We sell small gadgets from our own web shop and want a pocket-sized folding quadcopter with a camera, for beginners who fly at home and watch on a phone. It travels in a small parcel, and broken or confusing products come back at our cost.

1. Volume is 200,000 a year. The aim is 11 US dollars ex works for the craft alone.
2. Folded, with its propellers turned in line, it must fit a tray pocket 65 mm square and 32 mm deep.
3. Open, the turning propellers must stay within a 105 mm square.
4. Flying mass is at most 30 g.
5. It flies for 0.08 hours (4.8 minutes) on a charge.
6. It obeys our existing 2.4 GHz transmitter and sends live pictures of at least 640 x 480 to a phone, both at 25 m outdoors.
7. It charges from the 5 V lead we already pack, which ends in a USB Micro-B plug. The battery must not be charged below 0 or above 45 °C.
8. The arms stay open in flight and folded in a pocket, and are moved by hand without tools or catches to learn.
9. Neither a finger lifting with 10 N at the motor end of an open arm nor 15 N on a folding joint may damage it.
10. It survives a fall of 1 m onto a hard floor, open or folded.
11. Customers can replace a broken propeller without tools.
12. No wire shows or can be caught by a finger, whether the arms are open or folded.
13. If a propeller is blocked, the motors must stop by themselves.

---

## Thirty grams in a pocket

Mass, folded size and price pull against each other. At the 30 g limit each rotor lifts 0.074 N. With 40 mm propellers the ideal hover power is about 1.45 W in all. With 30 mm ones it is a third more, 1.94 W, so I take 40 mm.

The structure sees three loads: a finger on an arm or a joint, a fall, and the motors' reaction, which tries to fold two of the arms.

## Four arms in a pinwheel

The rotor axes stand 52.7 mm apart, so the discs cover 52.7 + 40 = 92.7 mm. A fixed frame of that size can't enter a 65 mm pocket.

Folding the arms in pairs along two walls also fails. Two arms of 14.8 mm and two pod radii of 4 mm need 37.6 mm, and the pivots are 31.8 mm apart. Instead every arm swings 116° the same way, one to a wall. All four arms are then one design. The fold stops with the front pod 0.3 mm clear of the lip over the camera. The folded pods measure 49.4 mm square, and the blades, turned to 15° from the walls, about 56 mm.

A 28 mm board beside an 18 mm cell would make a body 48 mm wide, and with 9.4 mm of arm on each side about 67 mm. So I stack them: cell lowest, flight board at 16.7 mm above the ground, video board at 19.5 mm. The body is 30.6 mm square at its seam.

## Motors the price allows

Brushless motors would last longer, but each needs a three-phase driver. A coreless brushed motor needs one transistor and a diode, and the cost aim decides for it. I choose the 6 x 15 mm size with direct drive. Its oiled bushes carry the propeller.

Full thrust is estimated at 40 g. Hover at 23.5 g then takes about 0.5 x 23.5 / 40 = 0.3 mN m per motor, against 0.5 mN m rated.

The propellers are moulded in PP, which bends before it breaks. There are two hands, and orange ones mark the front. Three flats in the blind bore crush onto the 0.8 mm shaft. The shaft's tip stops the hub 0.4 mm above the pod.

## A fork at each fold

A screw through each pivot would be simple, but the motor leads need the fold axis. So the arm's hub lies in a fork. A hollow 4.2 mm post on the lower shell enters it from below, and a 2.9 mm spigot under a cap on the upper shell enters from above. Each has 0.15 mm of play.

A 10 N lift bends the beam by 10 x 9.9 = 99 N mm at the cap's rim. If the lower half of the beam carried that alone, its 0.8 mm walls would see about 27 MPa; the cover shares it. Arm and cover are PA6, for toughness.

The arm must hold without a catch. A separate steel spring would add four parts, so two slits free a leaf in the hub's own wall. Its bump sits in a groove in the cap's skirt and stays bent by 0.2 mm. At an estimated 2.5 N/mm that is 0.5 N, and 0.5 x 4.2 mm x tan 55° = 3 mN m before friction. A stalled motor gives 1.3 mN m. Each groove lies 1° past its stop, so the leaf pulls the arm onto the stop. A knock in the folding direction makes the arm give way; a knock the other way meets the stop.

## Mouldings that need no slides

At this volume the shells, panel, bezel, arms, covers and propellers are injection moulded, and the price asks for moulds that open straight. The openings for switch, charging socket and camera therefore lie on the shells' seam. The slots in the pods run out at the bottom, and the windows in the covers at the top.

The camera looks 10° down, and a bore at that angle would need a slide in the shell. It gets its own ABS bezel, which slides into a slot and is trapped by the upper shell. The shells are ABS with 1.0 mm walls. The glossy PC roof panel is separate and heat-staked.

Snap-fitted shells would save screws, but a lifted arm pries the fork open. Four 1.4 x 6 mm screws from below hold both shells and the flight board, with 2.8 mm of thread in the upper bosses.

## Current, heat and radio

The cell is a 3.7 V, 200 mAh pouch: 0.74 Wh / 7.5 W = 0.099 h to empty. It can give 5 A. Four stalled motors would ask for about 8 A, so the controller limits the total to 3.9 A, just under the cell plug's 4 A. It also stops all four motors when, for 0.3 s, the current stays 0.5 A over what the throttle asks at the cell's voltage, or the limit keeps cutting it. When the cell is above 3.7 V it shortens the motors' pulses, so that full throttle alone doesn't reach the limit.

The flight board holds the control radio, sensors, charger and motor drivers. The video board turns 0.22 A x 3.3 V = 0.7 W into heat, which a soft pad passes to the flight board. Its aerial, a 30.5 mm quarter-wave wire, curls under the roof panel above all copper.

Motors, camera, cell, switch, sockets, plugs and screws are bought.

## Leads that only twist

Each motor's two leads turn in the hollow leg, rise beside the can and run through the beam. They go down the fold axis inside the post, pass under the hub and come up at the board. Folding twists them and hardly changes their length. The camera's flat flex rises on the centre line with a bow of slack.

Soldered leads would be cheaper in parts. Keyed plugs pressed in from above suit machine assembly, and let a repairer change one arm.

## Built from above

The lower shell takes pad, cell, camera and film. Each arm gets its motor, its plug is dropped through the hub, and its cover snaps on. The arms go onto their posts and the leads slip into the posts' slits. Then come the flight board, its plugs, the heat pad, the video board and the upper shell with its panel. Four screws and the propellers finish it. The same four screws open it for service; the cell can't be changed otherwise.

## Check against the brief

1. Cost: not costed. Brushed motors, one arm design, moulds without slides and the moulded-in spring serve it; quotes must show whether they reach 11 dollars.
2. Folded size: met, about 56 mm square of 65 and 28 mm high of 32, but each blade must be turned in by finger.
3. Open size: met, 92.7 mm of 105.
4. Mass: met on the estimate of 23.5 g against 30; to be weighed.
5. Flight time: to be tested. On paper 0.08 h uses 81% of the cell.
6. Control and pictures at 25 m: to be tested. The Wi-Fi aerial needs trimming on the first samples. The camera's 1600 x 1200 pixels cover 640 x 480. Your transmitter's protocol is still needed for the radio.
7. Charging: the Micro-B socket is met, but the front left arm must be open to reach it. The charger reads a sensor on the cell to keep to 0 to 45 °C; to be tested.
8. Arms that stay put: to be tested. The release torque, 5.5 to 9.5 mN m by estimate, depends on friction, and falls as the bent PA6 relaxes. It must be measured after warm storage too; if it gets too weak, the bump must grow.
9. Finger loads: to be tested. The shells are estimated at 15 MPa under the 10 N lift, against a yield of 40. The 15 N on a joint presses on the cap, whose skirt comes down after 0.1 mm onto a lobe 1.6 mm thick, and only 1.0 mm under the leads' channel. Stresses in the lobe and in the arm's bored and slit hub have still to be worked out.
10. Fall of 1 m: to be tested; an arm gives way in one direction only. A blow the other way loads the stop 14.8 / 4.4 = 3.4 times as hard; if that breaks, the skirt's end must be thicker.
11. Propellers: press-fitted, with no tool needed; the pull-off force is to be tested. Left and right ones look alike: each needs a moulded letter, which isn't in the model yet.
12. Hidden wires: met. No wire can be caught, but at each end of the fold the skirt leaves one slit beside the leaf uncovered, about 1.1 mm wide. Folded, that slit faces outward; open, it faces along the body's wall. The leads in the hub would show through it, so a wall in the arm's cover hangs between leaf and leads. It laps the post's tip by 0.8 mm, and by 1.35 mm behind the leaf. There its foot clears the hub's floor by 0.15 mm over a width of 0.43 mm, so one can look down under it at 19° at most. The leads in the post's slit lie 0.8 mm down over 1.7 mm, which is 25°.
13. Blocked propeller: missed at low throttle as the rule stands, otherwise to be tested with the firmware. Full throttle asks for 3.5 A and the limit holds the total to 3.9 A, so there the excess can't reach 0.5 A. But one stalled motor raises the demand to 3.5 - 0.8 + 2 = 4.7 A, so the limit cuts the current, and after 0.3 s of that the controller stops all four motors. A weak cell may not reach the limit: at 3.0 V the demand is about 4.7 x 3.0 / 3.7 = 3.8 A. What the throttle asks for is therefore worked out from the cell's voltage, here 3.5 x 3.0 / 3.7 = 2.8 A, and the excess of 1.0 A stops the motors. A fresh cell's 4.2 V would raise full throttle to 3.5 x 4.2 / 3.7 = 4.0 A; the limit would cut that, and the motors would stop in flight. Above 3.7 V the controller therefore shortens their pulses, so that full throttle still asks for 3.5 A. With pulses on for only a quarter of the time, a stalled motor draws at most 2 x 0.25 = 0.5 A, so the excess stays below 0.5 A and nothing stops. The controller's threshold must therefore fall with the throttle. Tests must show that this works at lower throttle and on a weak cell too, and that neither a hard start nor full throttle on a fresh cell trips it.

One more weak spot remains. Streaming on the ground, without the propellers' air, may bring the cell to about 50 °C. The controller therefore puts the video board to sleep after two minutes there, or when the cell passes 50 °C.

design.py (build123d, millimetres) builds the pieces and their assembly, and ends with product, the parts list, where each made piece names the folder of its shop programs. Its other words: bodies: what moves as one, the first standing still; joins: how the copies of a body hold; joints: a tree, each at 0 in the pose drawn; holds_by: the pair that keeps a setting, or hand, or load; stops: copies that meet at the end of a range; followers: pushed along until they touch; cables: drawn only; order: each copy with the way it comes from, and how far; show: about six seconds of the product at work; set: formed after fitting; limbs: a latch, tab or flap that bends as part of its piece; yearly: how many are made in a year; spec: the ratings, loads, sizes and flows of such a product; drives: what moves each axis; balances: it walks, flies, swims or balances. Part 1 of 2:

FILE: design.py
"""Pocket folding quadcopter with camera. The camera faces -y; left and right are the craft's own."""
import math
from functools import cache

from build123d import *


# ---- Axes. Heights count from the feet.
pivot = 15.9                    # x and y of the four fold axes
arm_length = 14.8               # fold axis to rotor axis
fold = 116                      # anticlockwise, until the front pod nears the camera lip
corners = {"front right": 225, "front left": 315, "rear left": 45, "rear right": 135}
hands = {"front right": 1, "front left": -1, "rear left": 1, "rear right": -1}  # 1: anticlockwise from above
blade_angles = {"front right": -46, "front left": 54, "rear left": -44, "rear right": 43}

# ---- Shells
wall = 1.0
play = 0.1
least_draft = 0.5
body_half = 15.3
belly_z, shelf_z, seam_z, shoulder_z, roof_z = 4.0, 11.4, 15.2, 18.2, 24.5
front_draft, side_draft = 7, 2
rear_draft = 2
tub_half, tub_round = 10.6, 2.7
roof_r = 39
shoulder_r, shoulder_end, crease_round = 14, (13.1, 23), 1.5  # the shoulders' arc runs out through the roof, and is blended into it
facet_x, facet_depth = 9.6, 0.3  # the shallow flat on each wall where its beam folds
panel_size, panel_corner, panel_proud, panel_wall, panel_edge = 19.5, 3, 0.4, 1.0, 0.3
window_size, window_corner = 16.5, 6
peg_at, peg_d, peg_pad_d, peg_pad_z, peg_head_d, peg_head_h = 7.9, 1.2, 3.0, 20.7, 2.2, 0.55  # the panel's heat-staked pegs
nose_half, nose_y, lip_z = 4.35, -16.4, 16.9
vent_width, vent_length, vent_pitch, vent_rows = 1.6, 3, 3.6, (-6.5, 9.7)
lamp_x, lamp_y, lamp_hole_d = -12.3, 2.8, 1.8  # status lamps that shine down through the shelf
rib, rib_at = 1.0, 7.4  # ribs that locate the upper shell and carry the flight board's ends
bulkhead_y, bulkhead_t = -9.55, 1.05  # front face and root of the wall between camera and cell
board_pins, pin_d, pin_post_d = ((-10.5, 5.1), (10.5, -5.1)), 1.2, 1.8  # locate the flight board
clamp_x, clamp_half = 8.4, 2.5  # ribs under the roof that hold the video board on its plug

# ---- Blunt-ended tapping screws PB 1.4 x 6 and their bosses
screw_d, screw_pitch, screw_length, screw_head_d, screw_head_h = 1.4, 0.5, 6, 2.5, 0.9
pilot_d, clear_d, recess_d = 1.1, 1.5, 2.9
boss_x, boss_y, boss_d, well_d = 12.1, 7.1, 3.4, 5.0
shell_screw_z = 14.5

# ---- Fold pivots; angles count from the open arm
lobe_r, lobe_z = 5.0, 13.0
fence_r, fence_foot_z, fence_z, fence_from, fence_to, fence_round = 6.1, 12.6, 16.1, -150, -47, 0.8
cap_r, cap_z, dish_r, dish_z, dish_rise = 4.9, 21.2, 4.05, 20.4, 0.3
barrel_r = 3.9
barrel_wall, hub_floor = 0.8, 1.3
skirt_r, lead_in = 3.98, 0.3    # bore of the cap's skirt; chamfers that find the arm
post_d, post_bore, post_z = 4.2, 2.2, 15.4  # lower journal: a slit hollow post on the lobe
spigot_d, spigot_core, spigot_z, sleeve_r = 2.9, 1.1, 18.1, 2.45  # upper journal: a spigot under the cap, in the cover's sleeve
journal_play = 0.15             # on the diameter
channel_half = 0.7              # way of the leads through the post and under the barrel
leaf_half_angle, slit_width, leaf_foot = 30, 1.0, 0.8  # the detent's upright leaf, at the back of the barrel
bump_z, bump_land, bump_out, bump_flank, bump_round = 18.3, 0.45, 0.53, 55, 0.2
groove_depth, groove_lead = 0.25, 1  # each groove lies so many degrees past its stop, and draws the arm onto it
stop_angle = -35                # the skirt's end and the beam's shoulder meet on a radial face, so that the stop doesn't prise the skirt open
tongue_from = 92                # the barrel rises into the cover on both sides from here to the slits
lead_wall_from = 60             # the cover's wall round the leads is open only toward the beam

# ---- Arms
beam_z0, split_z, beam_z1 = lobe_z + play, 16.4, 19.2
beam_root_half, beam_flare, beam_draft = 2.05, 3.5, 1
beam_round = 0.25
arm_wall = 0.8
saddle_x, saddle_z = 6.0, 18.3  # slotted cross rib that holds the leads and locates the cover
pod_r, pod_z, pod_foot_r, pod_round, crown_r, crown_z = 4.0, 6.7, 3.75, 0.6, 3.85, 23.6
slot_width, slot_z = 1.7, 13.9
crown_leg, crown_window_z, shaft_hole_d = 2.2, 20.4, 1.8
loop_r, loop_thick, loop_half_angle, loop_z0, loop_bar_z, loop_z1 = 4.8, 0.6, 31, 14.2, 17.7, 18.5
tab_z, tab_half_angle = 14.8, 34  # the cover's tab behind the loop
cheek_to, seam_gap = 50, 1.5    # degrees: the pod's wall steps up beside the loop
hook_width, hook_catch, hook_land = 2.4, 0.3, 0.3
leg_thick, leg_back, leg_front, leg_round, foot_length, foot_r, leg_curve_r = 3.2, 5.0, 2.8, 0.7, 1.7, 1.1, 18
lead_way, lead_way_back, lead_way_front, lead_way_z = 1.5, 3.95, 0.5, 4.9
leg_core_x, leg_core_z = -2.6, 1.5  # the way runs on toward the foot and cores the leg

# ---- Coreless motor 0615
can_d, can_length, motor_z = 6, 15, 7.7
crush_r, motor_tight = 0.4, 0.2  # four ribs grip the can
shaft_d, shaft_out, end_cap_h = 0.8, 4.3, 0.6

# ---- Propellers: radius, leading and trailing edge in plan; radius, height, blade angle and thickness of the sections
hub_d, hub_z, hub_h, hub_dome, dimple_d = 3.9, 24.0, 4.0, 1.3, 0.8
hub_bore, hub_flat, dimple_depth = 0.86, 0.35, 0.25  # three flats in the blind bore crush on the shaft
prop_r = 20
blade_plan = [(1.0, 1.35, -1.6), (3, 1.85, -2.35), (6, 2.5, -2.9), (9, 3.05, -3.3), (12, 3.4, -3.45), (15, 3.3, -3.15), (17.5, 2.75, -2.45), (19.2, 1.85, -1.5)]
blade_sections = [(0.8, 1.65, 29, 0.85), (5, 1.9, 26, 0.8), (10, 2.0, 21, 0.8), (15, 1.95, 16, 0.78), (20.5, 1.8, 12, 0.72)]
blade_half, blade_edge, blade_camber = 3.8, 0.5, 0.3

# ---- Camera
camera_tilt, lens_y, lens_z = 10, -15.45, 9.7
lens_d, lens_notches, aperture_d, lens_hood_d = 6.8, 10, 2.6, 3.0
bezel_depth, wing_half, wing_drop, wing_back_y = 2.1, 5.5, 1.6, -12.6
holder_size, camera_length = 8, 5.2

# ---- Cell, boards and plugs
cell_size, cell_round = (18, 19, 8.5), 1.5  # the bare pouch 851819
tape_length, tape_h, tape_z = 2, 5, 3  # its protection circuit, taped onto the rear end
pad_size, pad_round = (10, 12, 0.5), 1
film_size, film_tongue = (19, 17, 0.1), (12, 8)  # between the cell and all that is above it; the tongue runs on under the charging socket
heat_pad_size, heat_pad_y = (7, 7, 2.5), -0.4  # as cut; the boards squeeze it to the stack's height
cell_y = bulkhead_y + bulkhead_t + play + cell_size[1] / 2
cell_z = belly_z + wall + pad_size[2]
cell_top = cell_z + cell_size[2]
film_y = cell_y - cell_round / 3
board_t, board_round = 0.8, 1
board_z, board_half, notch_x, notch_y, bay_y, bay_half = 16.7, 14.0, 10.2, 9.2, -10.2, 4.0
board_top = board_z + board_t
link_at, link_ways, link_pitch, stack_h = (6.3, -0.4), 20, 0.4, 2.0  # Hirose DF40, board to board
video_size, video_corner = (19, 18), 4.8  # the corners clear the panel's pegs
video_z = board_top + stack_h
video_top = video_z + board_t
switch_x, switch_size, knob_size, knob_tip_x, switch_throw = -11.8, (2.6, 6.7, 1.4), (1.3, 0.9), -15.4, 1.5  # MSK-12C02 with the 2 mm knob
plug_pitch, socket_back, socket_front, socket_h, plug_floor, plug_tight = 1.2, 2.0, 2.5, 1.5, 0.3, 0.04  # Molex Pico-EZmate 78171 and 78172
motor_socket_x, motor_socket_y = 7.35, 11.2
cell_socket_y, cell_ways = -7.0, 5
charge_x, charge_size, charge_mouth = 11.4, (7.5, 5.0, 2.45), 3.4  # USB Micro-B, Molex 105017-0001: width, depth, height
flex_socket_y = -6.2
aerial_r, aerial_z, aerial_from, aerial_length = 6.5, 22.9, 160, 30.5  # the Wi-Fi aerial, a quarter wave curled under the panel
lead_d, cell_lead_d, flex_t = 0.5, 0.6, 0.15
lead_run_z, lead_riser_r = 17.6, 6.8  # height of the leads in the beam, and how far from the fold axis they rise to the board

ON = (Align.CENTER, Align.CENTER, Align.MIN)
UNDER = (Align.CENTER, Align.CENTER, Align.MAX)
corner_places = {name: Rot(0, 0, angle) * Pos(pivot * math.sqrt(2), 0, 0) for name, angle in corners.items()}
boss_places = [(sx * boss_x, sy * boss_y) for sx in (-1, 1) for sy in (-1, 1)]
camera_place = Pos(0, lens_y, lens_z) * Rot(90 + camera_tilt, 0, 0)
cap_under_z = beam_z1 + play
floor_z = shelf_z + wall
crown_under_z = motor_z + can_length + 1.5 * play
hook_z = loop_bar_z - play
leaf_z = beam_z0 + leaf_foot
slit_angle = leaf_half_angle + math.degrees(slit_width / 2 / (barrel_r - barrel_wall / 2))
bore_depth = motor_z + can_length + shaft_out - hub_z  # the shaft's tip stops the propeller short of the crown
ledge_drop = panel_wall - panel_proud
knob_way = knob_size[0] + switch_throw + 4 * play


def lean(height, angle):
    return height * math.tan(math.radians(angle))


def polar(r, angle):
    return r * math.cos(math.radians(angle)), r * math.sin(math.radians(angle))


def level(z):
    return Plane.XY.offset(z)


def turned(profile, start=0, end=360):
    """A body of revolution about Z through (r, z) corners, from one angle to another."""
    with BuildPart() as body:
        with BuildSketch(Plane((0, 0, 0), x_dir=(*polar(1, start), 0), z_dir=(*polar(1, start - 90), 0))):
            Polygon(*profile, align=None)
        revolve(axis=Axis.Z, revolution_arc=end - start)
    return body.part


def ring(r0, r1, z0, z1, start=0, end=360):
    return turned([(r0, z0), (r1, z0), (r1, z1), (r0, z1)], start, end)


def cone(r0, z0, r1, z1):
    return turned([(0, z0), (r0, z0), (r1, z1), (0, z1)])


def block(x0, x1, y0, y1, z0, z1):
    return Solid.make_box(abs(x1 - x0), abs(y1 - y0), abs(z1 - z0), Plane((min(x0, x1), min(y0, y1), min(z0, z1))))


def tapered(x0, x1, y0, y1, z0, z1, angle=least_draft):
    """A rib or pocket that has the given outline at z0 and narrows toward z1."""
    with BuildPart() as body:
        with BuildSketch(level(z0)):
            with Locations(((x0 + x1) / 2, (y0 + y1) / 2)):
                Rectangle(abs(x1 - x0), abs(y1 - y0))
        extrude(amount=z1 - z0, taper=angle)
    return body.part


def beam_plan(inset=0.0, x0=0.0, x1=arm_length - 2):
    """The beam seen from above; it widens toward the pod."""
    half = [beam_root_half + lean(x, beam_flare) - inset for x in (x0, x1)]
    with BuildSketch() as plan:
        Polygon((x0, -half[0]), (x1, -half[1]), (x1, half[1]), (x0, half[0]), align=None)
    return plan.sketch


# ---------------------------------------------------------------- body
def roof(drop):
    """The sphere of the roof, lowered by drop."""
    with BuildPart() as ball:
        with Locations((0, 0, roof_z - roof_r)):
            Sphere(roof_r - drop, rotation=(0, 90, 0))
    return ball.part


def square_post(size, corner, z0=shoulder_z - 1, z1=roof_z + 2):
    with BuildPart() as post:
        with BuildSketch(level(z0)):
            RectangleRounded(size, size, corner)
        extrude(amount=z1 - z0)
    return post.part


@cache
def hood(inset):
    """The upper shell's skin, or with an inset the room under it: upright walls, leaning shoulders, domed roof."""
    half = body_half - inset
    shoulder = (half - lean(shoulder_z - seam_z, side_draft), shoulder_z - inset / 4)
    end = (shoulder_end[0] - inset, shoulder_end[1] - inset / 4)
    with BuildPart() as body:
        for plane, mode in ((Plane.XZ, Mode.ADD), (Plane.YZ, Mode.INTERSECT)):
            with BuildSketch(plane):
                with BuildLine():
                    Polyline((0, seam_z), (half, seam_z), shoulder)
                    RadiusArc(shoulder, end, -shoulder_r)
                    Polyline(end, (end[0], roof_z + 1), (0, roof_z + 1), (0, seam_z))
                make_face()
                mirror(about=Plane.YZ)
            extrude(amount=body_half + 1, both=True, mode=mode)
        add(roof(inset), mode=Mode.INTERSECT)
        fillet(body.faces().filter_by(GeomType.SPHERE).edges(), crease_round - inset)
    return body.part


def hopper(half_x, inset, z0, z1, rounding=0.0):
    """A box with the lower shell's drafts, 2 * half_x wide at the seam."""
    with BuildPart() as body:
        for z in (z0, z1):
            x = half_x - inset - lean(seam_z - z, side_draft)
            front, rear = (body_half - inset - lean(seam_z - z, angle) for angle in (front_draft, rear_draft))
            with BuildSketch(level(z)):
                Polygon((-x, -front), (x, -front), (x, rear), (-x, rear), align=None)
        loft(ruled=True)
        if rounding:
            fillet([e for e in body.edges() if e.center().Z < z1 - play], rounding)
    return body.part


@cache
def hull(inset, top=seam_z):
    """The lower shell's skin, or with an inset its room: the battery tub and the tray over it."""
    with BuildPart() as body:
        add(hopper(tub_half, inset, belly_z + inset, top, tub_round - inset))
        add(hopper(body_half, inset, shelf_z + inset, top))
    return body.part


def scallop(top):
    """Room for a pivot cap."""
    return cone(lobe_r, lobe_z, lobe_r + lean(top - lobe_z, least_draft), top)


def lead_channel():
    """The bore and slit of a lobe's post, which run on as a channel into the body."""
    with BuildPart() as channel:
        add(cone(post_bore / 2, floor_z, post_bore / 2 + play / 2, fence_z))
        add(tapered(-fence_r - wall, 0, -channel_half - play / 2, channel_half + play / 2, fence_z, floor_z))
    return channel.part


def fence():
    """The wall on a lobe that backs the cap's skirt; above the seam it stops short of the upper shell."""
    with BuildPart() as body:
        add(turned([(barrel_r, fence_foot_z), (fence_r - 0.4, fence_foot_z), (fence_r - play / 4, lobe_z), (fence_r, seam_z),
                    (fence_r - play / 4, fence_z), (barrel_r, fence_z)], fence_from, fence_to))
        with BuildSketch(level(fence_foot_z)) as plan:
            with BuildLine():
                rim = CenterArc((0, 0), fence_r + play / 4, fence_from, fence_to - fence_from)
                Polyline(rim @ 1, (0, 0), rim @ 0)
            make_face()
            fillet(plan.vertices().sort_by(Axis.X)[-1], fence_round)
        extrude(amount=fence_z - fence_foot_z, mode=Mode.INTERSECT)
        add(block(pivot - body_half - play, pivot, -pivot, pivot, seam_z, fence_z), rotation=(0, 0, 135), mode=Mode.SUBTRACT)
    return body.part


def corner_wall():
    """Runs round the skirt inside the body, and ties a lobe to both side walls."""
    return turned([(barrel_r, floor_z - play), (fence_r + play / 2, floor_z - play), (fence_r, seam_z), (barrel_r, seam_z)], 150, 360 + fence_from)


def beam_relief(more=0.0, z0=lobe_z, z1=cap_under_z + play):
    """Where a folded beam lies against the wall; with more, the backing that keeps the wall's thickness there."""
    with BuildPart() as relief:
        with BuildSketch(level(z0)):
            add(beam_plan(-2 * play - more, lobe_r - 2, lobe_r + 1.5 + 2.5 * more), rotation=fold)
        extrude(amount=z1 - z0)
    return relief.part


def facet():
    """The shallow flat beside the relief; it runs out upward in the shoulder."""
    face = pivot - body_half + facet_depth
    return tapered(0, pivot - facet_x + play, -1, face + lean(cap_z - lobe_z, least_draft), cap_z, lobe_z).rotate(Axis.Z, 135)


def bezel_outline(gap=0.0):
    """The bezel's U, in the camera's coordinates."""
    with BuildSketch() as outline:
        Circle(nose_half + gap)
        Rectangle(2 * (nose_half + gap), 2 * nose_half, align=(Align.CENTER, Align.MIN))
    return outline.sketch


def bezel_slot():
    with BuildPart() as slot:
        extrude(Pos(0, 0, 1) * bezel_outline(play / 2), amount=-1 - bezel_depth - play)
    return slot.part.moved(camera_place)


def charge_opening():
    half = charge_size[0] / 2 + 2.5 * play
    return block(body_half - 2, body_half + 1, -half, half, board_z - charge_size[2] - 2.5 * play, board_z + 2.5 * play)


def switch_opening():
    half = knob_way / 2 + 1.5 * play
    return tapered(-body_half - 1, -body_half + 2, -half, half, seam_z - 1, board_top + switch_size[2])


def vents():
    """Slots in the belly, in front of the cell's pad and behind it, and the lamps' holes in the shelf."""
    with BuildPart() as slots:
        with BuildSketch(level(belly_z - 1)):
            with Locations(*[(0, y) for y in vent_rows]):
                with GridLocations(vent_pitch, 0, 4, 1):
                    SlotOverall(vent_length, vent_width, rotation=90)
        extrude(amount=wall + 1.5)
        with Locations((lamp_x, lamp_y), (lamp_x, -lamp_y)):
            add(cone(lamp_hole_d / 2 + lean(2 * wall, least_draft), shelf_z - wall / 2, lamp_hole_d / 2, floor_z + wall / 2))
    return slots.part


@cache
def make_lower_shell():
    with BuildPart() as shell:
        add(hull(0))
        with BuildPart(mode=Mode.SUBTRACT):
            add(hull(wall, seam_z + 1))
            with Locations(*corner_places.values()):
                add(beam_relief(wall, shelf_z, seam_z), mode=Mode.SUBTRACT)
        # Lobes, each with the fence that locates its cap's skirt, and the post that the arm is put on
        with Locations(*corner_places.values()):
            add(turned([(0, shelf_z), (lobe_r - 0.5, shelf_z), (lobe_r - 0.2, shelf_z + 0.3), (lobe_r, lobe_z), (0, lobe_z)]))
            add([fence(), corner_wall()])
            add([scallop(fence_z + 1), beam_relief(), facet()], mode=Mode.SUBTRACT)
            r = post_d / 2
            add(turned([(0, floor_z), (r, floor_z), (r, post_z - 2 * lead_in), (r - lead_in, post_z), (0, post_z)]))
            add(lead_channel(), mode=Mode.SUBTRACT)
        # Posts with the pins that locate the flight board
        with Locations(*board_pins):
            r, tip_z = pin_d / 2, board_top + 2 * lead_in
            add(turned([(0, floor_z - play), (pin_post_d / 2, floor_z - play), (pin_post_d / 2 - play / 2, board_z), (r, board_z), (r, board_top), (r - lead_in, tip_z), (0, tip_z)]))
        # Screw wells that carry the flight board
        with Locations(*boss_places):
            add(turned([(0, floor_z - play), (well_d / 2, floor_z - play), (well_d / 2 - play, seam_z - play), (boss_d / 2, seam_z - play), (boss_d / 2, board_z), (0, board_z)]))
            add(turned([(0, shelf_z), (recess_d / 2 + play / 2, shelf_z), (recess_d / 2, shell_screw_z), (clear_d / 2, shell_screw_z), (clear_d / 2, board_z), (0, board_z)]), mode=Mode.SUBTRACT)
        # Bulkhead, guides behind the bezel's wings, ribs under the flight board's ends and the tongue under the switch knob
        inside = body_half - wall - play
        ends = [(side, end) for side in (-1, 1) for end in (-1, 1)]
        with BuildPart():
            add(tapered(-tub_half, tub_half, bulkhead_y, bulkhead_y + bulkhead_t, belly_z + wall / 2, floor_z))
            for side in (-1, 1):
                add(tapered(side * (nose_half + 1.5 * play), side * (nose_half + 1.5 * wall), wing_back_y, wing_back_y + 1.4 * wall, belly_z, shelf_z))
            for side, end in ends:
                add(tapered(side * rib_at, side * (rib_at + rib + 2 * play), end * (inside - rib - play), end * (body_half + 1), belly_z, seam_z))
            add(hull(wall / 2), mode=Mode.INTERSECT)
        for side, end in ends:
            add(tapered(side * (rib_at + play / 2), side * (rib_at + rib + 1.5 * play), end * (inside - rib), end * inside, seam_z - 1, board_z))
        add(tapered(-body_half + play / 2, -body_half + wall + play, -knob_way / 2, knob_way / 2, seam_z, board_top, 1))
        add([bezel_slot(), charge_opening(), vents()], mode=Mode.SUBTRACT)
    return shell.part


def bump_plan(crest_r):
    """The detent's bump, or a groove for it, on -x: two like flanks and a round crest."""
    apex = crest_r + bump_round * (1 / math.cos(math.radians(bump_flank)) - 1)
    root = barrel_r - barrel_wall / 2
    half = lean(apex - root, 90 - bump_flank)
    with BuildSketch() as plan:
        Polygon((-apex, 0), (-root, -half), (-root, half), align=None)
        fillet(plan.vertices().sort_by(Axis.X)[0], bump_round)
    return plan.sketch


def cap_mouth():
    """What the beam sweeps under a cap. The skirt's ends stop it open and folded, and are cut back at the foot to find it."""
    reach = lobe_r + 0.2
    steps = [(lobe_z, -2 * lead_in), *[(z, lean(z - split_z, least_draft)) for z in (beam_z0 + 3 * lead_in, cap_under_z)]]
    with BuildPart() as mouth:
        add(ring(0, reach, lobe_z, cap_under_z, stop_angle / 2, fold))
        for z, inset in steps:
            with BuildSketch(level(z)):
                add(beam_plan(inset, x1=reach), rotation=fold)
        loft(ruled=True)
        for z, inset in steps:
            with BuildSketch(level(z)):
                Polygon((0, inset), (reach, inset), (reach, barrel_r), (0, barrel_r), align=None, rotation=stop_angle)
        loft(ruled=True)
    return mouth.part


@cache
def pivot_cap():
    """The round housing over a fold pivot: rim, polished dish, half skirt and upper journal."""
    foot_r = skirt_r + lean(cap_under_z - beam_z0, least_draft)
    with BuildPart() as cap:
        with BuildSketch(Plane.XZ) as section:
            with BuildLine():
                Polyline((0, dish_z + dish_rise), (0, cap_under_z), (skirt_r, cap_under_z), (foot_r, beam_z0 + 2 * lead_in), (foot_r + lead_in, beam_z0), (cap_r - lead_in / 2, beam_z0),
                         (cap_r, beam_z0 + lead_in), (cap_r + play / 2, seam_z), (cap_r - play / 4, cap_z), (dish_r + play / 4, cap_z), (dish_r, dish_z))
                TangentArc((0, dish_z + dish_rise), (dish_r, dish_z), tangent=(1, 0))
            make_face()
            fillet(section.vertices().group_by(Axis.Y)[-1], 0.2)
        revolve(axis=Axis.Z)
        add(cap_mouth(), mode=Mode.SUBTRACT)
        # Detent grooves and the cored spigot
        for angle in (-groove_lead, fold + groove_lead):
            for z in (lobe_z, cap_under_z):
                with BuildSketch(level(z)):
                    add(bump_plan(skirt_r + groove_depth + lean(cap_under_z - z, 1.5 * least_draft)), rotation=angle)
            loft(mode=Mode.SUBTRACT)
        r, core = spigot_d / 2, spigot_core / 2
        add(turned([(core, spigot_z), (r - lead_in, spigot_z), (r, spigot_z + lead_in), (r, cap_under_z + play), (core, cap_under_z + play)]))
    return cap.part


@cache
def make_upper_shell():
    with BuildPart() as shell:
        add(hood(0))
        # Lip over the camera
        with BuildPart() as lip:
            add(block(-nose_half, nose_half, nose_y, -body_half + wall / 2, seam_z, lip_z))
            fillet(lip.edges().filter_by(Axis.X).group_by(Axis.Z)[-1].sort_by(Axis.Y)[0], 0.3)
        with BuildPart(mode=Mode.SUBTRACT):
            add(hood(wall))
            with Locations(*corner_places.values()):
                add([beam_relief(wall, seam_z, roof_z), cone(cap_r + play / 2, seam_z, cap_r + 1.5 * play, roof_z)], mode=Mode.SUBTRACT)
            # Ledge under the panel, the pads for its pegs' heads, and the screw bosses that clamp the flight board
            with BuildPart(mode=Mode.SUBTRACT):
                add(square_post(panel_size + 2 * (play + wall), panel_corner + play + wall))
                add(roof(ledge_drop + wall), mode=Mode.SUBTRACT)
            with GridLocations(2 * peg_at, 2 * peg_at, 2, 2):
                add(cone(peg_pad_d / 2, peg_pad_z, peg_pad_d / 2 + play / 2, roof_z), mode=Mode.SUBTRACT)
            with Locations(*boss_places):
                add(cone(boss_d / 2, board_top, boss_d / 2 + play, roof_z), mode=Mode.SUBTRACT)
            for side in (-1, 1):  # ribs that hold the video board down
                add(tapered(side * clamp_x, side * (clamp_x + rib + play), -clamp_half, clamp_half, roof_z, video_top), mode=Mode.SUBTRACT)
        # Rebate, window and peg holes for the panel
        with BuildPart(mode=Mode.SUBTRACT):
            add(square_post(panel_size + 2 * play, panel_corner + play))
            add(roof(ledge_drop), mode=Mode.SUBTRACT)
        add(square_post(window_size, window_corner), mode=Mode.SUBTRACT)
        with Locations(level(shoulder_z)), GridLocations(2 * peg_at, 2 * peg_at, 2, 2):
            Cylinder(peg_d / 2 + 0.75 * play, roof_z - shoulder_z, align=ON, mode=Mode.SUBTRACT)
        with Locations(*boss_places):
            add(pilot(board_top, shell_screw_z + screw_length + 0.5), mode=Mode.SUBTRACT)
        # The caps are moulded on, so that each arm is carried in a fork between cap and lobe
        with Locations(*corner_places.values()):
            add([ring(0, cap_r - 0.3, lobe_z, roof_z), beam_relief(), facet()], mode=Mode.SUBTRACT)
            add(pivot_cap())
        add([switch_opening(), charge_opening()], mode=Mode.SUBTRACT)
    return shell.part


def pilot(z0, z1):
    """Blind hole for a tapping screw that comes from below, with its lead-in."""
    return turned([(0, z0), (clear_d / 2, z0), (pilot_d / 2, z0 + 0.2), (pilot_d / 2, z1), (0, z1)])


@cache
def make_roof_panel(staked=True):
    """With its pegs staked, or as it leaves the mould."""
    with BuildPart() as panel:
        add(square_post(panel_size, panel_corner))
        add(roof(-panel_proud), mode=Mode.INTERSECT)
        fillet(panel.faces().filter_by(GeomType.SPHERE).edges(), panel_edge)
        add(roof(ledge_drop), mode=Mode.SUBTRACT)
        # Pegs
        root_z = roof_z - roof_r + math.sqrt((roof_r - ledge_drop) ** 2 - 2 * peg_at ** 2)
        r, tip_z = peg_d / 2, peg_pad_z - peg_head_h * (peg_head_d / peg_d) ** 2
        head = [(0, peg_pad_z - peg_head_h), (peg_head_d / 2, peg_pad_z - peg_head_h), (peg_head_d / 2, peg_pad_z), (r, peg_pad_z)]
        stud = [(0, tip_z), (r - 0.2, tip_z), (r, tip_z + 0.3)]
        with GridLocations(2 * peg_at, 2 * peg_at, 2, 2):
            add(turned([*(head if staked else stud), (r, root_z + panel_wall / 2), (0, root_z + panel_wall / 2)]))
    return panel.part


@cache
def make_camera_bezel():
    """About the lens axis, with its face at z = 0."""
    to_camera = camera_place.inverse()
    with BuildPart() as bezel:
        extrude(bezel_outline(), amount=-bezel_depth)
        # Wings that sit between the front wall and its guides
        with BuildPart():
            add(block(-wing_half, wing_half, -body_half, wing_back_y - play / 2, belly_z, seam_z).moved(to_camera))
            add(block(-wing_half, wing_half, -wing_drop, 2 * nose_half, 0, -camera_length), mode=Mode.INTERSECT)
            add(hopper(body_half, wall + play / 2, belly_z, seam_z + 1).moved(to_camera), mode=Mode.INTERSECT)
            add(block(-holder_size / 2 - play, holder_size / 2 + play, -2 * nose_half, 2 * nose_half, -bezel_depth, -camera_length), mode=Mode.SUBTRACT)
        add(block(-body_half, body_half, 2 * nose_y, 0, seam_z, roof_z).moved(to_camera), mode=Mode.SUBTRACT)
        r = lens_d / 2 + play / 2
        add(turned([(0, 0), (r + play, 0), (r, -play), (r, 0.3 - bezel_depth), (r + 0.3, -bezel_depth), (0, -bezel_depth)]), mode=Mode.SUBTRACT)
    return bezel.part


# ---------------------------------------------------------------- arms, each about its fold axis with the pod toward +x
def beam(inset, z):
    """One half of the beam from the split to z, or with an inset its trough."""
    with BuildPart() as body:
        with BuildSketch(level(split_z)):
            add(beam_plan(inset))
        extrude(amount=z - split_z, taper=beam_draft)
    return body.part


def stop_shoulder(z):
    """One half of the shoulder at the beam's root, from the split to z."""
    with BuildPart() as body:
        with BuildSketch(level(split_z)):
            Polygon((0, 0), polar(cap_r, stop_angle), (cap_r + arm_wall, arm_wall / 2 - beam_root_half), align=None)
        extrude(amount=abs(z - split_z), dir=(0, 0, z - split_z), taper=beam_draft)
    return body.part


def leg():
    """The fin under the pod, about the rotor axis."""
    with BuildPart() as fin:
        with BuildSketch(Plane.XZ) as side:
            with BuildLine():
                heel, toe = (-leg_back + lean(beam_z0, least_draft), 0), (-leg_back + foot_length, 0)
                Polyline((leg_front, pod_z), (leg_front, pod_z + arm_wall), (0, pod_z + arm_wall), (0, beam_z0 + play), (-leg_back, beam_z0 + play), heel, toe)
                RadiusArc(toe, (leg_front, pod_z), -leg_curve_r)
            make_face()
            fillet(side.vertices().group_by(Axis.Y)[0], foot_r)
        extrude(amount=leg_thick, both=True)
        add(tapered(-2 * leg_back, 2 * leg_back, -leg_thick / 2, leg_thick / 2, beam_z0 + 1, -1), mode=Mode.INTERSECT)
        fillet([e for e in fin.edges() if e.center().Z < pod_z - play or e.center().X < play - leg_back and e.center().Z < beam_z0], leg_round)
    return fin.part


def arm_room():
    """Barrel bore, trough, the leads' way down the leg, and the bore for the can."""
    bore, seat = barrel_r - barrel_wall, (can_d + play) / 2
    with BuildPart() as way:
        add(tapered(-lead_way_back, lead_way_front, -lead_way / 2 - play / 2, lead_way / 2 + play / 2, split_z - 1, leg_core_z))
        with BuildSketch(Plane.XZ):
            Polygon((leg_core_x, leg_core_z), (lead_way_front, leg_core_z), (lead_way_front, lead_way_z), align=None)
        extrude(amount=leg_thick, both=True, mode=Mode.SUBTRACT)
    with BuildPart() as room:
        add(cone(bore - lean(split_z - beam_z0, least_draft), beam_z0 + hub_floor, bore, split_z))
        add(beam(arm_wall, beam_z0 + arm_wall) & block(bore - 0.5, arm_length, -pod_r, pod_r, beam_z0, split_z))
        with Locations((arm_length, 0)):
            add(turned([(0, motor_z), (seat, motor_z), (can_d / 2 + play, split_z), (0, split_z)]))
            add(way.part)
    return room.part


def spring_gaps():
    """The two round-bottomed slits and the step in the hub's floor that free the detent's leaf."""
    bore, half = barrel_r - barrel_wall, slit_width / 2
    with BuildPart() as slit:
        add(tapered(post_bore / 2, barrel_r + 1, -half - play / 2, half + play / 2, beam_z1, leaf_z))
        fillet(slit.edges().filter_by(Axis.X).group_by(Axis.Z)[0], 0.8 * half)
    with BuildPart() as gaps:
        with BuildSketch(Plane.XZ) as step:
            Polygon((0, leaf_z), (bore, leaf_z), (bore + play, beam_z1), (0, beam_z1), align=None)
            fillet(step.vertices().group_by(Axis.Y)[0].sort_by(Axis.X)[-1], 0.6)
        add(revolve(axis=Axis.Z, revolution_arc=2 * slit_angle, mode=Mode.PRIVATE), rotation=(0, 0, 180 - slit_angle))
        with PolarLocations(0, 2, 180 - slit_angle, 4 * slit_angle):
            add(slit.part)
    return gaps.part


def bump():
    """On the leaf's tip, with a ramp on top that lets the skirt down over it."""
    crest_r, top = barrel_r + bump_out, beam_z1 - play
    with BuildPart() as knob:
        with BuildSketch(level(bump_z)):
            add(bump_plan(crest_r))
        extrude(amount=top - bump_z)
        add(turned([(barrel_r - play, top), (crest_r + play, bump_z + bump_land - play), (crest_r + play, top)]), mode=Mode.SUBTRACT)
    return knob.part


def saddle():
    """Its slot holds the leads while the cover goes on, so that they twist only on the fold axis."""
    half = beam_root_half + lean(saddle_x, beam_flare) - arm_wall
    with BuildPart() as stay:
        add(tapered(saddle_x, saddle_x + arm_wall + play, -half - 0.2, half + 0.2, beam_z0 + play, split_z))
        add(tapered(saddle_x + play / 2, saddle_x + arm_wall + play / 2, -half + play / 2, half - play / 2, split_z, saddle_z, 1.5))
        add(block(saddle_x - 1, saddle_x + 2, -1.1 * lead_d, 1.1 * lead_d, lead_run_z - 0.6 * lead_d, beam_z1), mode=Mode.SUBTRACT)
    return stay.part


def tab_notch():
    """The notch in the pod's wall behind the latch loop, about the rotor axis."""
    return ring(can_d / 2 - play, loop_r - loop_thick / 2, tab_z, split_z, -tab_half_angle - seam_gap, tab_half_angle + seam_gap)


def crush_ribs():
    """Four ribs between the slots, with a lead-in at the top, about the rotor axis."""
    with BuildPart() as ribs:
        with PolarLocations((can_d - motor_tight) / 2 + crush_r, 4, 45):
            add(turned([(0, motor_z), (crush_r, motor_z), (crush_r, slot_z - 1), (play, slot_z), (0, slot_z)]))
    return ribs.part


def cheeks(notch=False):
    """The two steps of the pod's wall beside the loop, or the cover's notches for them, about the rotor axis."""
    inner, gap = can_d / 2 + play, seam_gap if notch else 0
    slope = lean(loop_z1 - split_z, 1)
    step = [(inner, split_z), (pod_r, split_z), (pod_r - slope, loop_z1), (inner + slope, loop_z1)]
    clear = [(inner - play, split_z), (pod_r + play, split_z), (pod_r + play, loop_z1 + play), (inner - play, loop_z1 + play)]
    with BuildPart() as pair:
        add(turned(clear if notch else step, tab_half_angle + seam_gap - gap, cheek_to + gap))
        mirror(about=Plane.XZ)
    return pair.part


def pod_slots():
    """Three slots that run out at the pod's bottom, about the rotor axis."""
    with BuildPart() as slots:
        with PolarLocations(0, 3, -90, 270):
            add(tapered(pod_r / 2, pod_r + 1, -slot_width / 2 - play / 2, slot_width / 2 + play / 2, pod_z - play, slot_z))
        add(ring(0, can_d / 2, 0, split_z), mode=Mode.SUBTRACT)
    return slots.part


@cache
def make_arm():
    bore = barrel_r - barrel_wall
    slope = lean(split_z - beam_z0, least_draft)
    with BuildPart() as pod:
        add(cone(pod_foot_r, pod_z, pod_r, split_z))
        fillet(pod.edges().sort_by(Axis.Z)[0], pod_round)
    with BuildPart() as arm:
        add(cone(barrel_r - slope, beam_z0, barrel_r, split_z))
        add([beam(0, beam_z0), stop_shoulder(beam_z0)])
        with Locations((arm_length, 0)):
            add(pod.part)
            add(leg())
            add(tab_notch(), mode=Mode.SUBTRACT)
            # Latch loop for the cover's hook; it springs from the foot of the notch
            with BuildPart(mode=Mode.PRIVATE) as loop:
                inner = loop_r - loop_thick
                add(turned([(pod_r - 0.3, loop_z0 - 0.2), (loop_r - 0.3, loop_z0), (loop_r, tab_z), (loop_r, loop_z1), (inner + 0.2, loop_z1),
                            (inner, loop_z1 - 0.3), (inner, tab_z), (pod_r - 0.3, tab_z)], -loop_half_angle, loop_half_angle))
                add(block(0, loop_r + 1, -hook_width / 2 - play, hook_width / 2 + play, loop_z0 - 1, loop_bar_z), mode=Mode.SUBTRACT)
            add(loop.part)
        add(arm_room(), mode=Mode.SUBTRACT)
        with Locations((arm_length, 0)):
            add(pod_slots(), mode=Mode.SUBTRACT)
            add([cheeks(), crush_ribs()])
        # The back of the barrel rises into the cover: two tongues that key it, and between them the detent's leaf
        top = beam_z1 - play
        add(turned([(bore, split_z), (barrel_r, split_z), (barrel_r - slope, top), (bore + slope, top)], tongue_from, 360 - tongue_from))
        add(turned([(bore + 0.3, split_z), (barrel_r, split_z), (barrel_r + slope / 2, bump_z), (barrel_r - play, top), (bore + 0.3, top)], 180 - slit_angle, 180 + slit_angle))
        add([bump(), saddle()])
        add(spring_gaps(), mode=Mode.SUBTRACT)
        # Bore for the lobe's post; the motor's plug passes through it
        r = (post_d + journal_play) / 2
        add(turned([(0, beam_z0), (r + lead_in / 2, beam_z0), (r, beam_z0 + lead_in / 2), (r, split_z), (0, split_z)]), mode=Mode.SUBTRACT)
    return arm.part


def crown_windows():
    """Four windows that run out at the crown's top, about the rotor axis."""
    with BuildPart() as windows:
        add(turned([(can_d / 2 - play / 2, crown_window_z), (pod_r + 1, crown_window_z), (pod_r + 1, crown_z + 1), (can_d / 2 - play, crown_z + 1)]))
        with PolarLocations(0, 2, 0, 180):
            add(tapered(-2 * pod_r, 2 * pod_r, -crown_leg / 2, crown_leg / 2, crown_window_z - 1, crown_z + 2), mode=Mode.SUBTRACT)
    return windows.part


def lead_wall():
    """Hangs from the cover's sleeve between the detent's leaf and the leads, and laps the post; behind the leaf, where the hub's floor is lower, it reaches deeper."""
    outer, around_post = sleeve_r + 2 * play, post_d / 2 + 1.5 * play
    inner = outer - arm_wall
    top, ledge_z, foot_z = beam_z1 - 2 * play, post_z + 2 * play, beam_z0 + hub_floor + 2 * play
    with BuildPart() as screen:
        add(turned([(inner, top), (outer, top), (outer - play / 4, foot_z), (around_post, foot_z), (around_post, ledge_z), (inner + play / 4, ledge_z)],
                   lead_wall_from, 360 - lead_wall_from))
        add(ring(around_post + play / 4, outer - play / 2, leaf_z + 1.5 * play, post_z, 180 - slit_angle, 180 + slit_angle))
    return screen.part


def cover_room():
    """Barrel bore, trough and the room for the can's top."""
    bore = barrel_r - barrel_wall
    with BuildPart() as room:
        add(cone(bore, split_z, bore - lean(beam_z1 - split_z, least_draft), beam_z1 - arm_wall))
        add(beam(arm_wall, beam_z1 - arm_wall))
        with Locations((arm_length, 0)):
            add(cone(can_d / 2 + play + 0.02, split_z, can_d / 2 + play / 2, crown_under_z))
    return room.part


@cache
def make_arm_cover():
    bore = barrel_r - barrel_wall
    slope = lean(beam_z1 - split_z, least_draft)
    with BuildPart() as cover:
        add(beam(0, beam_z1))
        fillet(cover.edges().group_by(Axis.Z)[-1].sort_by(SortBy.LENGTH)[-2:], beam_round)
        add([cone(barrel_r, split_z, barrel_r - slope, beam_z1), stop_shoulder(beam_z1)])
        with BuildPart(mode=Mode.PRIVATE) as crown:
            add(cone(pod_r, split_z, crown_r, crown_z))
            fillet(crown.edges().sort_by(Axis.Z)[-1], 0.4)
            # Tab, and on it the hook with its lead-in
            foot = (pod_r - play / 2, tab_z + play)
            add(turned([(can_d / 2 + 1.5 * play, tab_z + play), foot, (pod_r, split_z), (can_d / 2 + 1.2 * play, split_z)], -tab_half_angle, tab_half_angle))
            with BuildPart():
                tip = loop_r - loop_thick + hook_catch
                add(turned([(pod_r - 0.3, foot[1]), foot, (tip, hook_z - hook_land), (tip, hook_z), (pod_r - 0.3, hook_z)], -tab_half_angle, tab_half_angle))
                add(block(0, loop_r, -hook_width / 2, hook_width / 2, tab_z, loop_z1), mode=Mode.INTERSECT)
        with Locations((arm_length, 0)):
            add(crown.part)
        add(cover_room(), mode=Mode.SUBTRACT)
        with Locations((arm_length, 0)):
            add([crown_windows(), cheeks(notch=True), ring(0, shaft_hole_d / 2, split_z, crown_z)], mode=Mode.SUBTRACT)
        # Sleeve that turns on the cap's spigot, the wall that hides the leads, and notches for the arm's tongues and for the leaf's stroke
        r = (spigot_d + journal_play) / 2
        add([ring(0, sleeve_r - play, spigot_z, beam_z1 - play), lead_wall()])
        add(turned([(0, spigot_z), (r, spigot_z), (r, beam_z1 - lead_in / 2), (r + lead_in / 2, beam_z1), (0, beam_z1)]), mode=Mode.SUBTRACT)
        add(ring(bore - play / 2, barrel_r + 1, split_z, beam_z1, tongue_from - 1, 361 - tongue_from), mode=Mode.SUBTRACT)
        add(ring(sleeve_r, barrel_r + 1, split_z, beam_z1, 180 - slit_angle, 180 + slit_angle), mode=Mode.SUBTRACT)
    return cover.part


# ---------------------------------------------------------------- propellers, about the hub's lower face
def blade_plane(radius, height, angle, hand):
    """The plane of a blade section: x along its chord toward the leading edge."""
    return Plane((radius, 0, height), x_dir=(0, *polar(1, angle if hand > 0 else 180 - angle)), z_dir=(hand, 0, 0))


def half_chord(angle):
    return blade_half / math.cos(math.radians(angle))


@cache
def blade(hand):
    with BuildPart() as wing:
        for radius, height, angle, thick in blade_sections:
            half = half_chord(angle)
            with BuildSketch(blade_plane(radius, height, angle, hand)):
                with BuildLine():
                    for side in (-1, 1):
                        ThreePointArc((-half, side * blade_edge / 2 - blade_camber), (0, side * thick / 2), (half, side * blade_edge / 2 - blade_camber))
                        Line((side * half, -blade_edge / 2 - blade_camber), (side * half, blade_edge / 2 - blade_camber))
                make_face()
        loft()
        with BuildSketch(level(-hub_h)):
            with BuildLine():
                edge = [(r, hand * lead) for r, lead, _ in blade_plan] + [(prop_r, 0)] + [(r, hand * trail) for r, _, trail in reversed(blade_plan)]
                Spline(*edge)
                Line(edge[-1], edge[0])
            make_face()
        extrude(amount=3 * hub_h, mode=Mode.INTERSECT)
    return wing.part


def propeller(hand):
    with BuildPart() as prop:
        with BuildSketch(Plane.XZ):
            with BuildLine():
                r, shoulder, floor = hub_bore / 2, (hub_d / 2, hub_h - hub_dome), hub_h - dimple_depth
                Polyline(shoulder, (hub_d / 2, 0), (r + 0.2, 0), (r, 0.3), (r, bore_depth), (0, bore_depth), (0, floor), (dimple_d / 2 - play / 2, floor), (dimple_d / 2, hub_h), (r + 0.2, hub_h))
                TangentArc(shoulder, (r + 0.2, hub_h), tangent=(0, 1))
            make_face()
        revolve(axis=Axis.Z)
        with BuildSketch(Plane.XZ):
            Polygon((r + play, 0.1), (r + play, bore_depth), (hub_flat, bore_depth), (hub_flat, 0.6), align=None)
        flat = extrude(amount=r, both=True, mode=Mode.PRIVATE)
        with PolarLocations(0, 3):
            add(flat)
        with PolarLocations(0, 2):
            add(blade(hand))
    return prop.part


@cache
def make_propeller_a():
    """Turns clockwise from above."""
    return propeller(-1)


@cache
def make_propeller_b():
    """Turns anticlockwise from above."""
    return propeller(1)


# ---------------------------------------------------------------- boards and pads
def make_flight_board():
    with BuildPart() as board:
        with BuildSketch() as outline:
            Rectangle(2 * board_half, 2 * notch_y)
            Rectangle(2 * notch_x, 2 * board_half)
            with Locations((0, bay_y)):  # way up for the camera's flex and the cell's leads
                Rectangle(2 * bay_half, board_half, align=(Align.CENTER, Align.MAX), mode=Mode.SUBTRACT)
            fillet(outline.vertices(), board_round)
            with Locations(*boss_places):
                Circle(clear_d / 2, mode=Mode.SUBTRACT)
            with Locations(*board_pins):
                Circle((pin_d + play) / 2, mode=Mode.SUBTRACT)
        extrude(amount=board_t)
    return board.part


def make_video_board():
    with BuildPart() as board:
        with BuildSketch() as outline:
            Rectangle(*video_size)
            chamfer(outline.vertices(), video_corner)
            fillet(outline.vertices(), board_round)
        extrude(amount=board_t)
    return board.part


def make_foam_pad():
    with BuildPart() as pad:
        with BuildSketch():
            RectangleRounded(*pad_size[:2], pad_round)
        extrude(amount=pad_size[2])
    return pad.part


def make_heat_pad():
    with BuildPart() as pad:
        with BuildSketch():
            RectangleRounded(*heat_pad_size[:2], pad_round)
        extrude(amount=heat_pad_size[2])
    return pad.part


def make_insulating_film():
    with BuildPart() as film:
        with BuildSketch() as outline:
            Rectangle(*film_size[:2])
            with Locations((0, -film_y)):
                Rectangle(*film_tongue, align=(Align.MIN, Align.CENTER))
            fillet(outline.vertices(), pad_round / 2)
        extrude(amount=film_size[2])
    return film.part


# ---------------------------------------------------------------- bought parts
def make_motor_can():
    """Can, bearing tube with its two sintered bushes, and hollow magnet; z = 0 under the end cap."""
    r, top, bush = can_d / 2, can_length, shaft_d / 2 + 0.02
    with BuildPart() as can:
        add(turned([(r - 0.3, end_cap_h), (r, end_cap_h), (r, top - 0.3), (r - 0.3, top), (bush, top), (bush, top - 1.5), (0.8, top - 1.5), (0.8, 5.5),
                    (bush, 5.5), (bush, 4), (2, 4), (2, top - 2), (1.1, top - 2), (1.1, top - 0.3), (r - 0.3, top - 0.3)]))
    return can.part


def make_motor_end_cap():
    """Carries the brushes, the leads and the shaft's thrust."""
    r = can_d / 2
    with BuildPart() as cap:
        add(turned([(0, 0), (r - 0.3, 0), (r, 0.3), (r, end_cap_h), (r - 0.3, end_cap_h), (r - 0.3, 2), (1.2, 2), (1.2, 1), (0, 1)]))
    return cap.part


def make_motor_rotor():
    """Shaft, commutator and cup winding."""
    r, tip = shaft_d / 2, can_length + shaft_out
    with BuildPart() as rotor:
        add(turned([(0, 1.02), (r, 1.02), (r, 1.3), (0.7, 1.3), (0.7, 3), (2.55, 3), (2.55, can_length - 1), (2.15, can_length - 1), (2.15, 3.8),
                    (r, 3.8), (r, tip - 0.2), (r - 0.1, tip), (0, tip)]))
    return rotor.part


def make_camera():
    """Lens barrel with its notched focus ring, and the sensor's holder; the barrel's face is at z = 0."""
    with BuildPart() as camera:
        Cylinder(lens_d / 2, bezel_depth, align=UNDER)
        with Locations((0, 0, -bezel_depth)):
            Box(holder_size, holder_size, camera_length - bezel_depth, align=UNDER)
        with PolarLocations(lens_d / 2 - 0.2, lens_notches):
            Cylinder(0.55, 0.4, align=UNDER, mode=Mode.SUBTRACT)
        add(turned([(0, 0), (lens_hood_d / 2, 0), (aperture_d / 2, -0.5), (aperture_d / 2, -1), (0, -1)]), mode=Mode.SUBTRACT)
    return camera.part


def make_camera_glass():
    with BuildPart() as glass:
        with Locations((0, 0, -1)):
            Cylinder(aperture_d / 2, 0.5, align=ON)
    return glass.part


def make_cell():
    """Pouch cell. Its protection circuit and thermistor lie under tape on the rear end, and its leads come out over the top."""
    width, length, height = cell_size
    with BuildPart() as cell:
        add(block(-width / 2, width / 2, -length / 2, length / 2, 0, height))
        fillet(cell.edges(), cell_round)
        with BuildPart() as tape:
            add(block(cell_round - width / 2, width / 2 - cell_round, length / 2 - cell_round, length / 2 + tape_length, tape_z, tape_z + tape_h))
            fillet(tape.edges(), 0.5)
        add(block(-plug_pitch * cell_ways / 2, plug_pitch * cell_ways / 2, length / 2 - cell_round / 2, length / 2 + tape_length / 2, tape_z + 1, height + 1))
    return cell.part


def make_socket(ways):
    """Molex Pico-EZmate header; the plug goes in from above and its leads leave toward +x."""
    half = plug_pitch * ways / 2 + 0.9
    with BuildPart() as socket:
        add(block(-socket_back, socket_front, -half, half, 0, socket_h))
        add(make_plug(ways, plug_tight), mode=Mode.SUBTRACT)
    return socket.part


def make_plug(ways, less=0.0):
    half = (plug_pitch * ways - less) / 2 + 0.3
    with BuildPart() as plug:
        add(block(0.8 - socket_back, socket_front, -half, half, plug_floor, socket_h))
        add(block(0.4 - socket_back, 0, 0, half - 0.4, plug_floor, socket_h))  # key
        add(block(0.2, 1.2, -half - 0.25, half + 0.25, plug_floor, socket_h))  # locking ears
    return plug.part


def make_link_socket():
    """Hirose DF40C(2.0)-20DS, along y."""
    half = link_pitch * link_ways / 4 + 1.3
    with BuildPart() as socket:
        add(block(-1.45, 1.45, -half, half, 0, stack_h - 0.05))
        add(make_link_plug(plug_tight).moved(Pos(0, 0, stack_h)), mode=Mode.SUBTRACT)
    return socket.part


def make_link_plug(less=0.0):
    """Hirose DF40C-20DP, hanging from z = 0."""
    half = link_pitch * link_ways / 4 + 0.75
    with BuildPart() as plug:
        add(block(less / 2 - 0.95, 0.95 - less / 2, -half, half, -1.15, 0))
        add(block(-0.4, 0.4, 0.55 - half, half - 0.55, -1.15, -0.3), mode=Mode.SUBTRACT)
    return plug.part


def make_charge_socket():
    """USB Micro-B receptacle, 6.9 x 1.85 inside with its tongue, hanging from z = 0 with its mouth toward +x."""
    width, depth, height = charge_size
    with BuildPart() as socket:
        for sheet, length, mode in ((0, depth, Mode.ADD), (0.3, 3.5, Mode.SUBTRACT)):
            with BuildSketch(Plane.YZ.offset(charge_mouth)) as section:
                with Locations((0, -height / 2)):
                    Rectangle(width - 2 * sheet, height - 2 * sheet)
                chamfer(section.vertices().group_by(Axis.Y)[-1], 0.9 - sheet / 2)
            extrude(amount=-length, mode=mode)
        add(block(charge_mouth - 3.5, charge_mouth - 0.8, -2.5, 2.5, 0.55 - height, 1.15 - height))
    return socket.part


def slider(extra=0.0):
    """The switch's moving part, lengthened by extra."""
    width, height = knob_size
    z0 = (switch_size[2] - height) / 2
    with BuildPart() as knob:
        add(block(knob_tip_x - switch_x, 0, -(width + extra) / 2, (width + extra) / 2, z0, z0 + height))
        add(block(-1.2, 0.5, -(3 + extra) / 2, (3 + extra) / 2, z0, z0 + height))
    return knob.part

def make_switch():
    """Slide switch MSK-12C02, its knob toward -x."""
    with BuildPart() as case:
        add(block(-1.6, switch_size[0] - 1.6, -switch_size[1] / 2, switch_size[1] / 2, 0, switch_size[2]))
        add(slider(switch_throw), mode=Mode.SUBTRACT)
    return case.part


def make_switch_knob():
    return slider()


def make_screw():
    r, head = screw_d / 2, screw_head_d / 2
    with BuildPart() as screw:
        add(turned([(0, -screw_length), (r - 0.2, -screw_length), (r, 0.2 - screw_length), (r, 0), (head, 0), (head, 0.5), (0.9, screw_head_h), (0, screw_head_h)]))
        with Locations((0, 0, screw_head_h)), PolarLocations(0, 2, 0, 180):
            Box(1.5, 0.35, 0.6, align=UNDER, mode=Mode.SUBTRACT)
    return screw.part


# ---------------------------------------------------------------- places
motor_places = {name: place * Pos(arm_length, 0, motor_z) for name, place in corner_places.items()}
prop_places = {name: Pos(place.position.X, place.position.Y, hub_z) * Rot(0, 0, blade_angles[name]) for name, place in motor_places.items()}
motor_socket_places = {name: Pos(math.copysign(motor_socket_x, place.position.X), math.copysign(motor_socket_y, place.position.Y), board_top) * Rot(0, 0, 0 if place.position.X > 0 else 180)
                       for name, place in corner_places.items()}
cell_socket_place = Pos(0, cell_socket_y, board_top) * Rot(0, 0, -90)
screw_places = [Pos(x, y, shell_screw_z) * Rot(180, 0, 0) for x, y in boss_places]
kinds = {name: "B" if hand > 0 else "A" for name, hand in hands.items()}  # motors and propellers: A turns clockwise from above, B anticlockwise
motors_a, motors_b = ([place for name, place in motor_places.items() if kinds[name] == kind] for kind in "AB")

if __name__ == "__main__":
    can, end_cap, rotor, screw = make_motor_can(), make_motor_end_cap(), make_motor_rotor(), make_screw()
    socket_2, plug_2 = make_socket(2), make_plug(2)
    assembly = Compound(children=[
        Location() * make_lower_shell(),  # Lower shell-1
        Location() * make_upper_shell(),  # Upper shell-1
        Location() * make_roof_panel(),  # Roof panel-1
        camera_place * make_camera_bezel(),  # Camera bezel-1
        *[place * make_arm() for place in corner_places.values()],  # Arm
        *[place * make_arm_cover() for place in corner_places.values()],  # Arm cover
        *[place * can for place in motors_a],  # Motor can A
        *[place * end_cap for place in motors_a],  # Motor end cap A
        *[place * rotor for place in motors_a],  # Motor rotor A
        *[place * can for place in motors_b],  # Motor can B
        *[place * end_cap for place in motors_b],  # Motor end cap B
        *[place * rotor for place in motors_b],  # Motor rotor B
        prop_places["front right"] * make_propeller_b(),  # Orange propeller B-1
        prop_places["front left"] * make_propeller_a(),  # Orange propeller A-1
        prop_places["rear left"] * make_propeller_b(),  # Black propeller B-1
        prop_places["rear right"] * make_propeller_a(),  # Black propeller A-1
        camera_place * make_camera(),  # Camera-1
        camera_place * make_camera_glass(),  # Camera glass-1
        Pos(0, cell_y, cell_z - pad_size[2]) * make_foam_pad(),  # Foam pad-1
        Pos(0, cell_y, cell_z) * make_cell(),  # Cell-1
        Pos(0, film_y, cell_top) * make_insulating_film(),  # Insulating film-1
        Pos(0, heat_pad_y, board_top) * make_heat_pad(),  # Heat pad-1
        Pos(0, 0, video_z) * make_video_board(),  # Video board-1
        Pos(0, 0, board_z) * make_flight_board(),  # Flight board-1
        Pos(switch_x, 0, board_top) * make_switch(),  # Switch-1
        Pos(switch_x, switch_throw / 2, board_top) * make_switch_knob(),  # Switch knob-1
        Pos(charge_x, 0, board_z) * make_charge_socket(),  # Charge socket-1
        *[place * socket_2 for place in motor_socket_places.values()],  # Motor socket
        *[place * plug_2 for place in motor_socket_places.values()],  # Motor plug
        cell_socket_place * make_socket(cell_ways),  # Cell socket-1
        cell_socket_place * make_plug(cell_ways),  # Cell plug-1
        Pos(*link_at, board_top) * make_link_socket(),  # Link socket-1
        Pos(*link_at, video_z) * make_link_plug(),  # Link plug-1
        *[place * screw for place in screw_places],  # Screw
    ])

# ---------------------------------------------------------------- product
propellers = {"front right": "Orange propeller B-1", "front left": "Orange propeller A-1", "rear left": "Black propeller B-1", "rear right": "Black propeller A-1"}
numbered = list(enumerate(corners, 1))
cans, end_caps, rotors = ({name: f"Motor {part} {kinds[name]}-{(k + 1) // 2}" for k, name in numbered} for part in ("can", "end cap", "rotor"))
up, down = (0, 0, 1), (0, 0, -1)


def spot(body, place, point, way):
    """A point of a cable and its direction, given in the coordinates of place."""
    at = (place * Pos(*point)).position
    toward = ((place * Pos(Vector(point) + Vector(way))).position - at).normalized()
    return [body, [round(v, 3) for v in at], [round(v, 3) for v in toward]]


def at_plug(place, offset, way):
    return spot("frame", place, (socket_front, offset, (plug_floor + socket_h) / 2), (way, 0, 0))


def motor_lead(name, side):
    """From the end cap round the hollow leg, up beside the can, through the saddle, down the fold axis inside the post, under the barrel and up to the plug.
    Folding only twists the pair on the axis, and changes its length by less than 0.1."""
    arm, place, socket = f"{name} arm", corner_places[name], motor_socket_places[name]
    y, bend, rise_x = side * 0.56 * lead_d, 3.25 * lead_d, arm_length - (can_d / 2 + lead_way_back) / 2
    low_z, back = floor_z + 0.6 * lead_d, (-1, 0, 0)
    foot = spot("frame", place, (-lead_riser_r, 1.6 * y, low_z + bend), (0, side * 0.05, 1))
    top = spot("frame", socket, (socket_front + bend, side * plug_pitch / 2, (plug_floor + socket_h) / 2 - bend), up)
    return [spot(arm, place, (rise_x + 2 * bend, y, motor_z), down),
            spot(arm, place, (rise_x + bend, y, motor_z - bend), back),
            spot(arm, place, (rise_x, y, motor_z), up),
            spot(arm, place, (rise_x, y, lead_run_z - bend), up),
            spot(arm, place, (rise_x - bend, y, lead_run_z), back),
            spot(arm, place, (bend, y, lead_run_z), back),
            spot(arm, place, (0, y, lead_run_z - bend), down),
            spot("frame", place, (0, y, low_z + bend), down),
            spot("frame", place, (-bend, y, low_z), back),
            spot("frame", place, (bend - lead_riser_r, y, low_z), back),
            foot, top, at_plug(socket, side * plug_pitch / 2, -1)]


lead_colours = {"A": ("red", "blue"), "B": ("white", "black")}  # plus on pin 1, then minus
# Supply rails and what they feed:
#   VUSB  5 V, 0.2 A from the Micro-B socket J7, for the charger U6, which reads the cell's thermistor and charges only from 0 to 45 C.
#   VBAT  3.7 V from a cell that gives 5 A: two leads (28 AWG) and two contacts of J5 a pole, 4 A together, and a fifth for the thermistor.
#         The cell's own protection circuit cuts a short circuit or a deep discharge.
#   VSW   VBAT behind the high-side MOSFET Q5 and the shunt R14, 3.5 A at full throttle. The slide switch SW1 works Q5's gate, and so stops the motors.
#         U8 reads the shunt, and the controller's built-in comparator ends the motors' pulses at 3.9 A in all, so that no start or stall overloads plug or cell.
#   +3V3  3.3 V, 0.22 A (0.8 at most) for the video board, from the buck-boost converter U7, which holds it while VSW sags to 2.5 V.
#   +2V8  2.8 V, 40 mA from VSW through U5: controller U1, radio U2, inertial sensor U3, barometer U4, all on the flight board. They work down to 2.4 V.
#   Motors, 0.8 A each and 2 A stalled: VSW and the low-side MOSFETs Q1 to Q4, through J1 to J4 (3 A) and two leads in each arm. No brakes, no encoders.
#         When the cell is above 3.7 V the controller shortens their pulses, so that full throttle still asks for 3.5 A and doesn't reach the limit.
#         The controller stops all four if, for 0.3 s, the current stays 0.5 A over what the throttle asks at the cell's voltage,
#         or the 3.9 A limit keeps cutting it: a propeller is blocked.
#   Video board, 0.22 A: +3V3, ground, a serial line and an enable line through the stacking plug J6. It makes 2.8 V and 1.2 V, and feeds the camera through its flex.
#         The controller puts it to sleep when the cell passes 50 C, or after two minutes on the ground.
cables = [{"d": lead_d, "finish": f"{colour} plastic", "through": motor_lead(name, side)} for name in corners for side, colour in zip((-1, 1), lead_colours[kinds[name]])]


def cell_lead(way):
    """From the tape forward over the film, and up through the flight board's bay to the plug. Until the board is laid they can be lifted along their whole length."""
    top = at_plug(cell_socket_place, way * plug_pitch, -1)
    x, plug_y, plug_z = top[1]
    z = cell_top + film_size[2] + cell_lead_d / 2 + play / 2
    return [["frame", [x, cell_y + (cell_size[1] - cell_round) / 2, z], [0, -1, 0]],
            ["frame", [x, plug_y, z], [0, -1, 0]],
            ["frame", [x, plug_y - (plug_z - z) / 2, (z + plug_z) / 2], up],
            top]


cables += [{"d": cell_lead_d, "finish": f"{colour} plastic", "through": cell_lead(way)} for way, colour in enumerate(("black", "black", "yellow", "red", "red"), -2)]
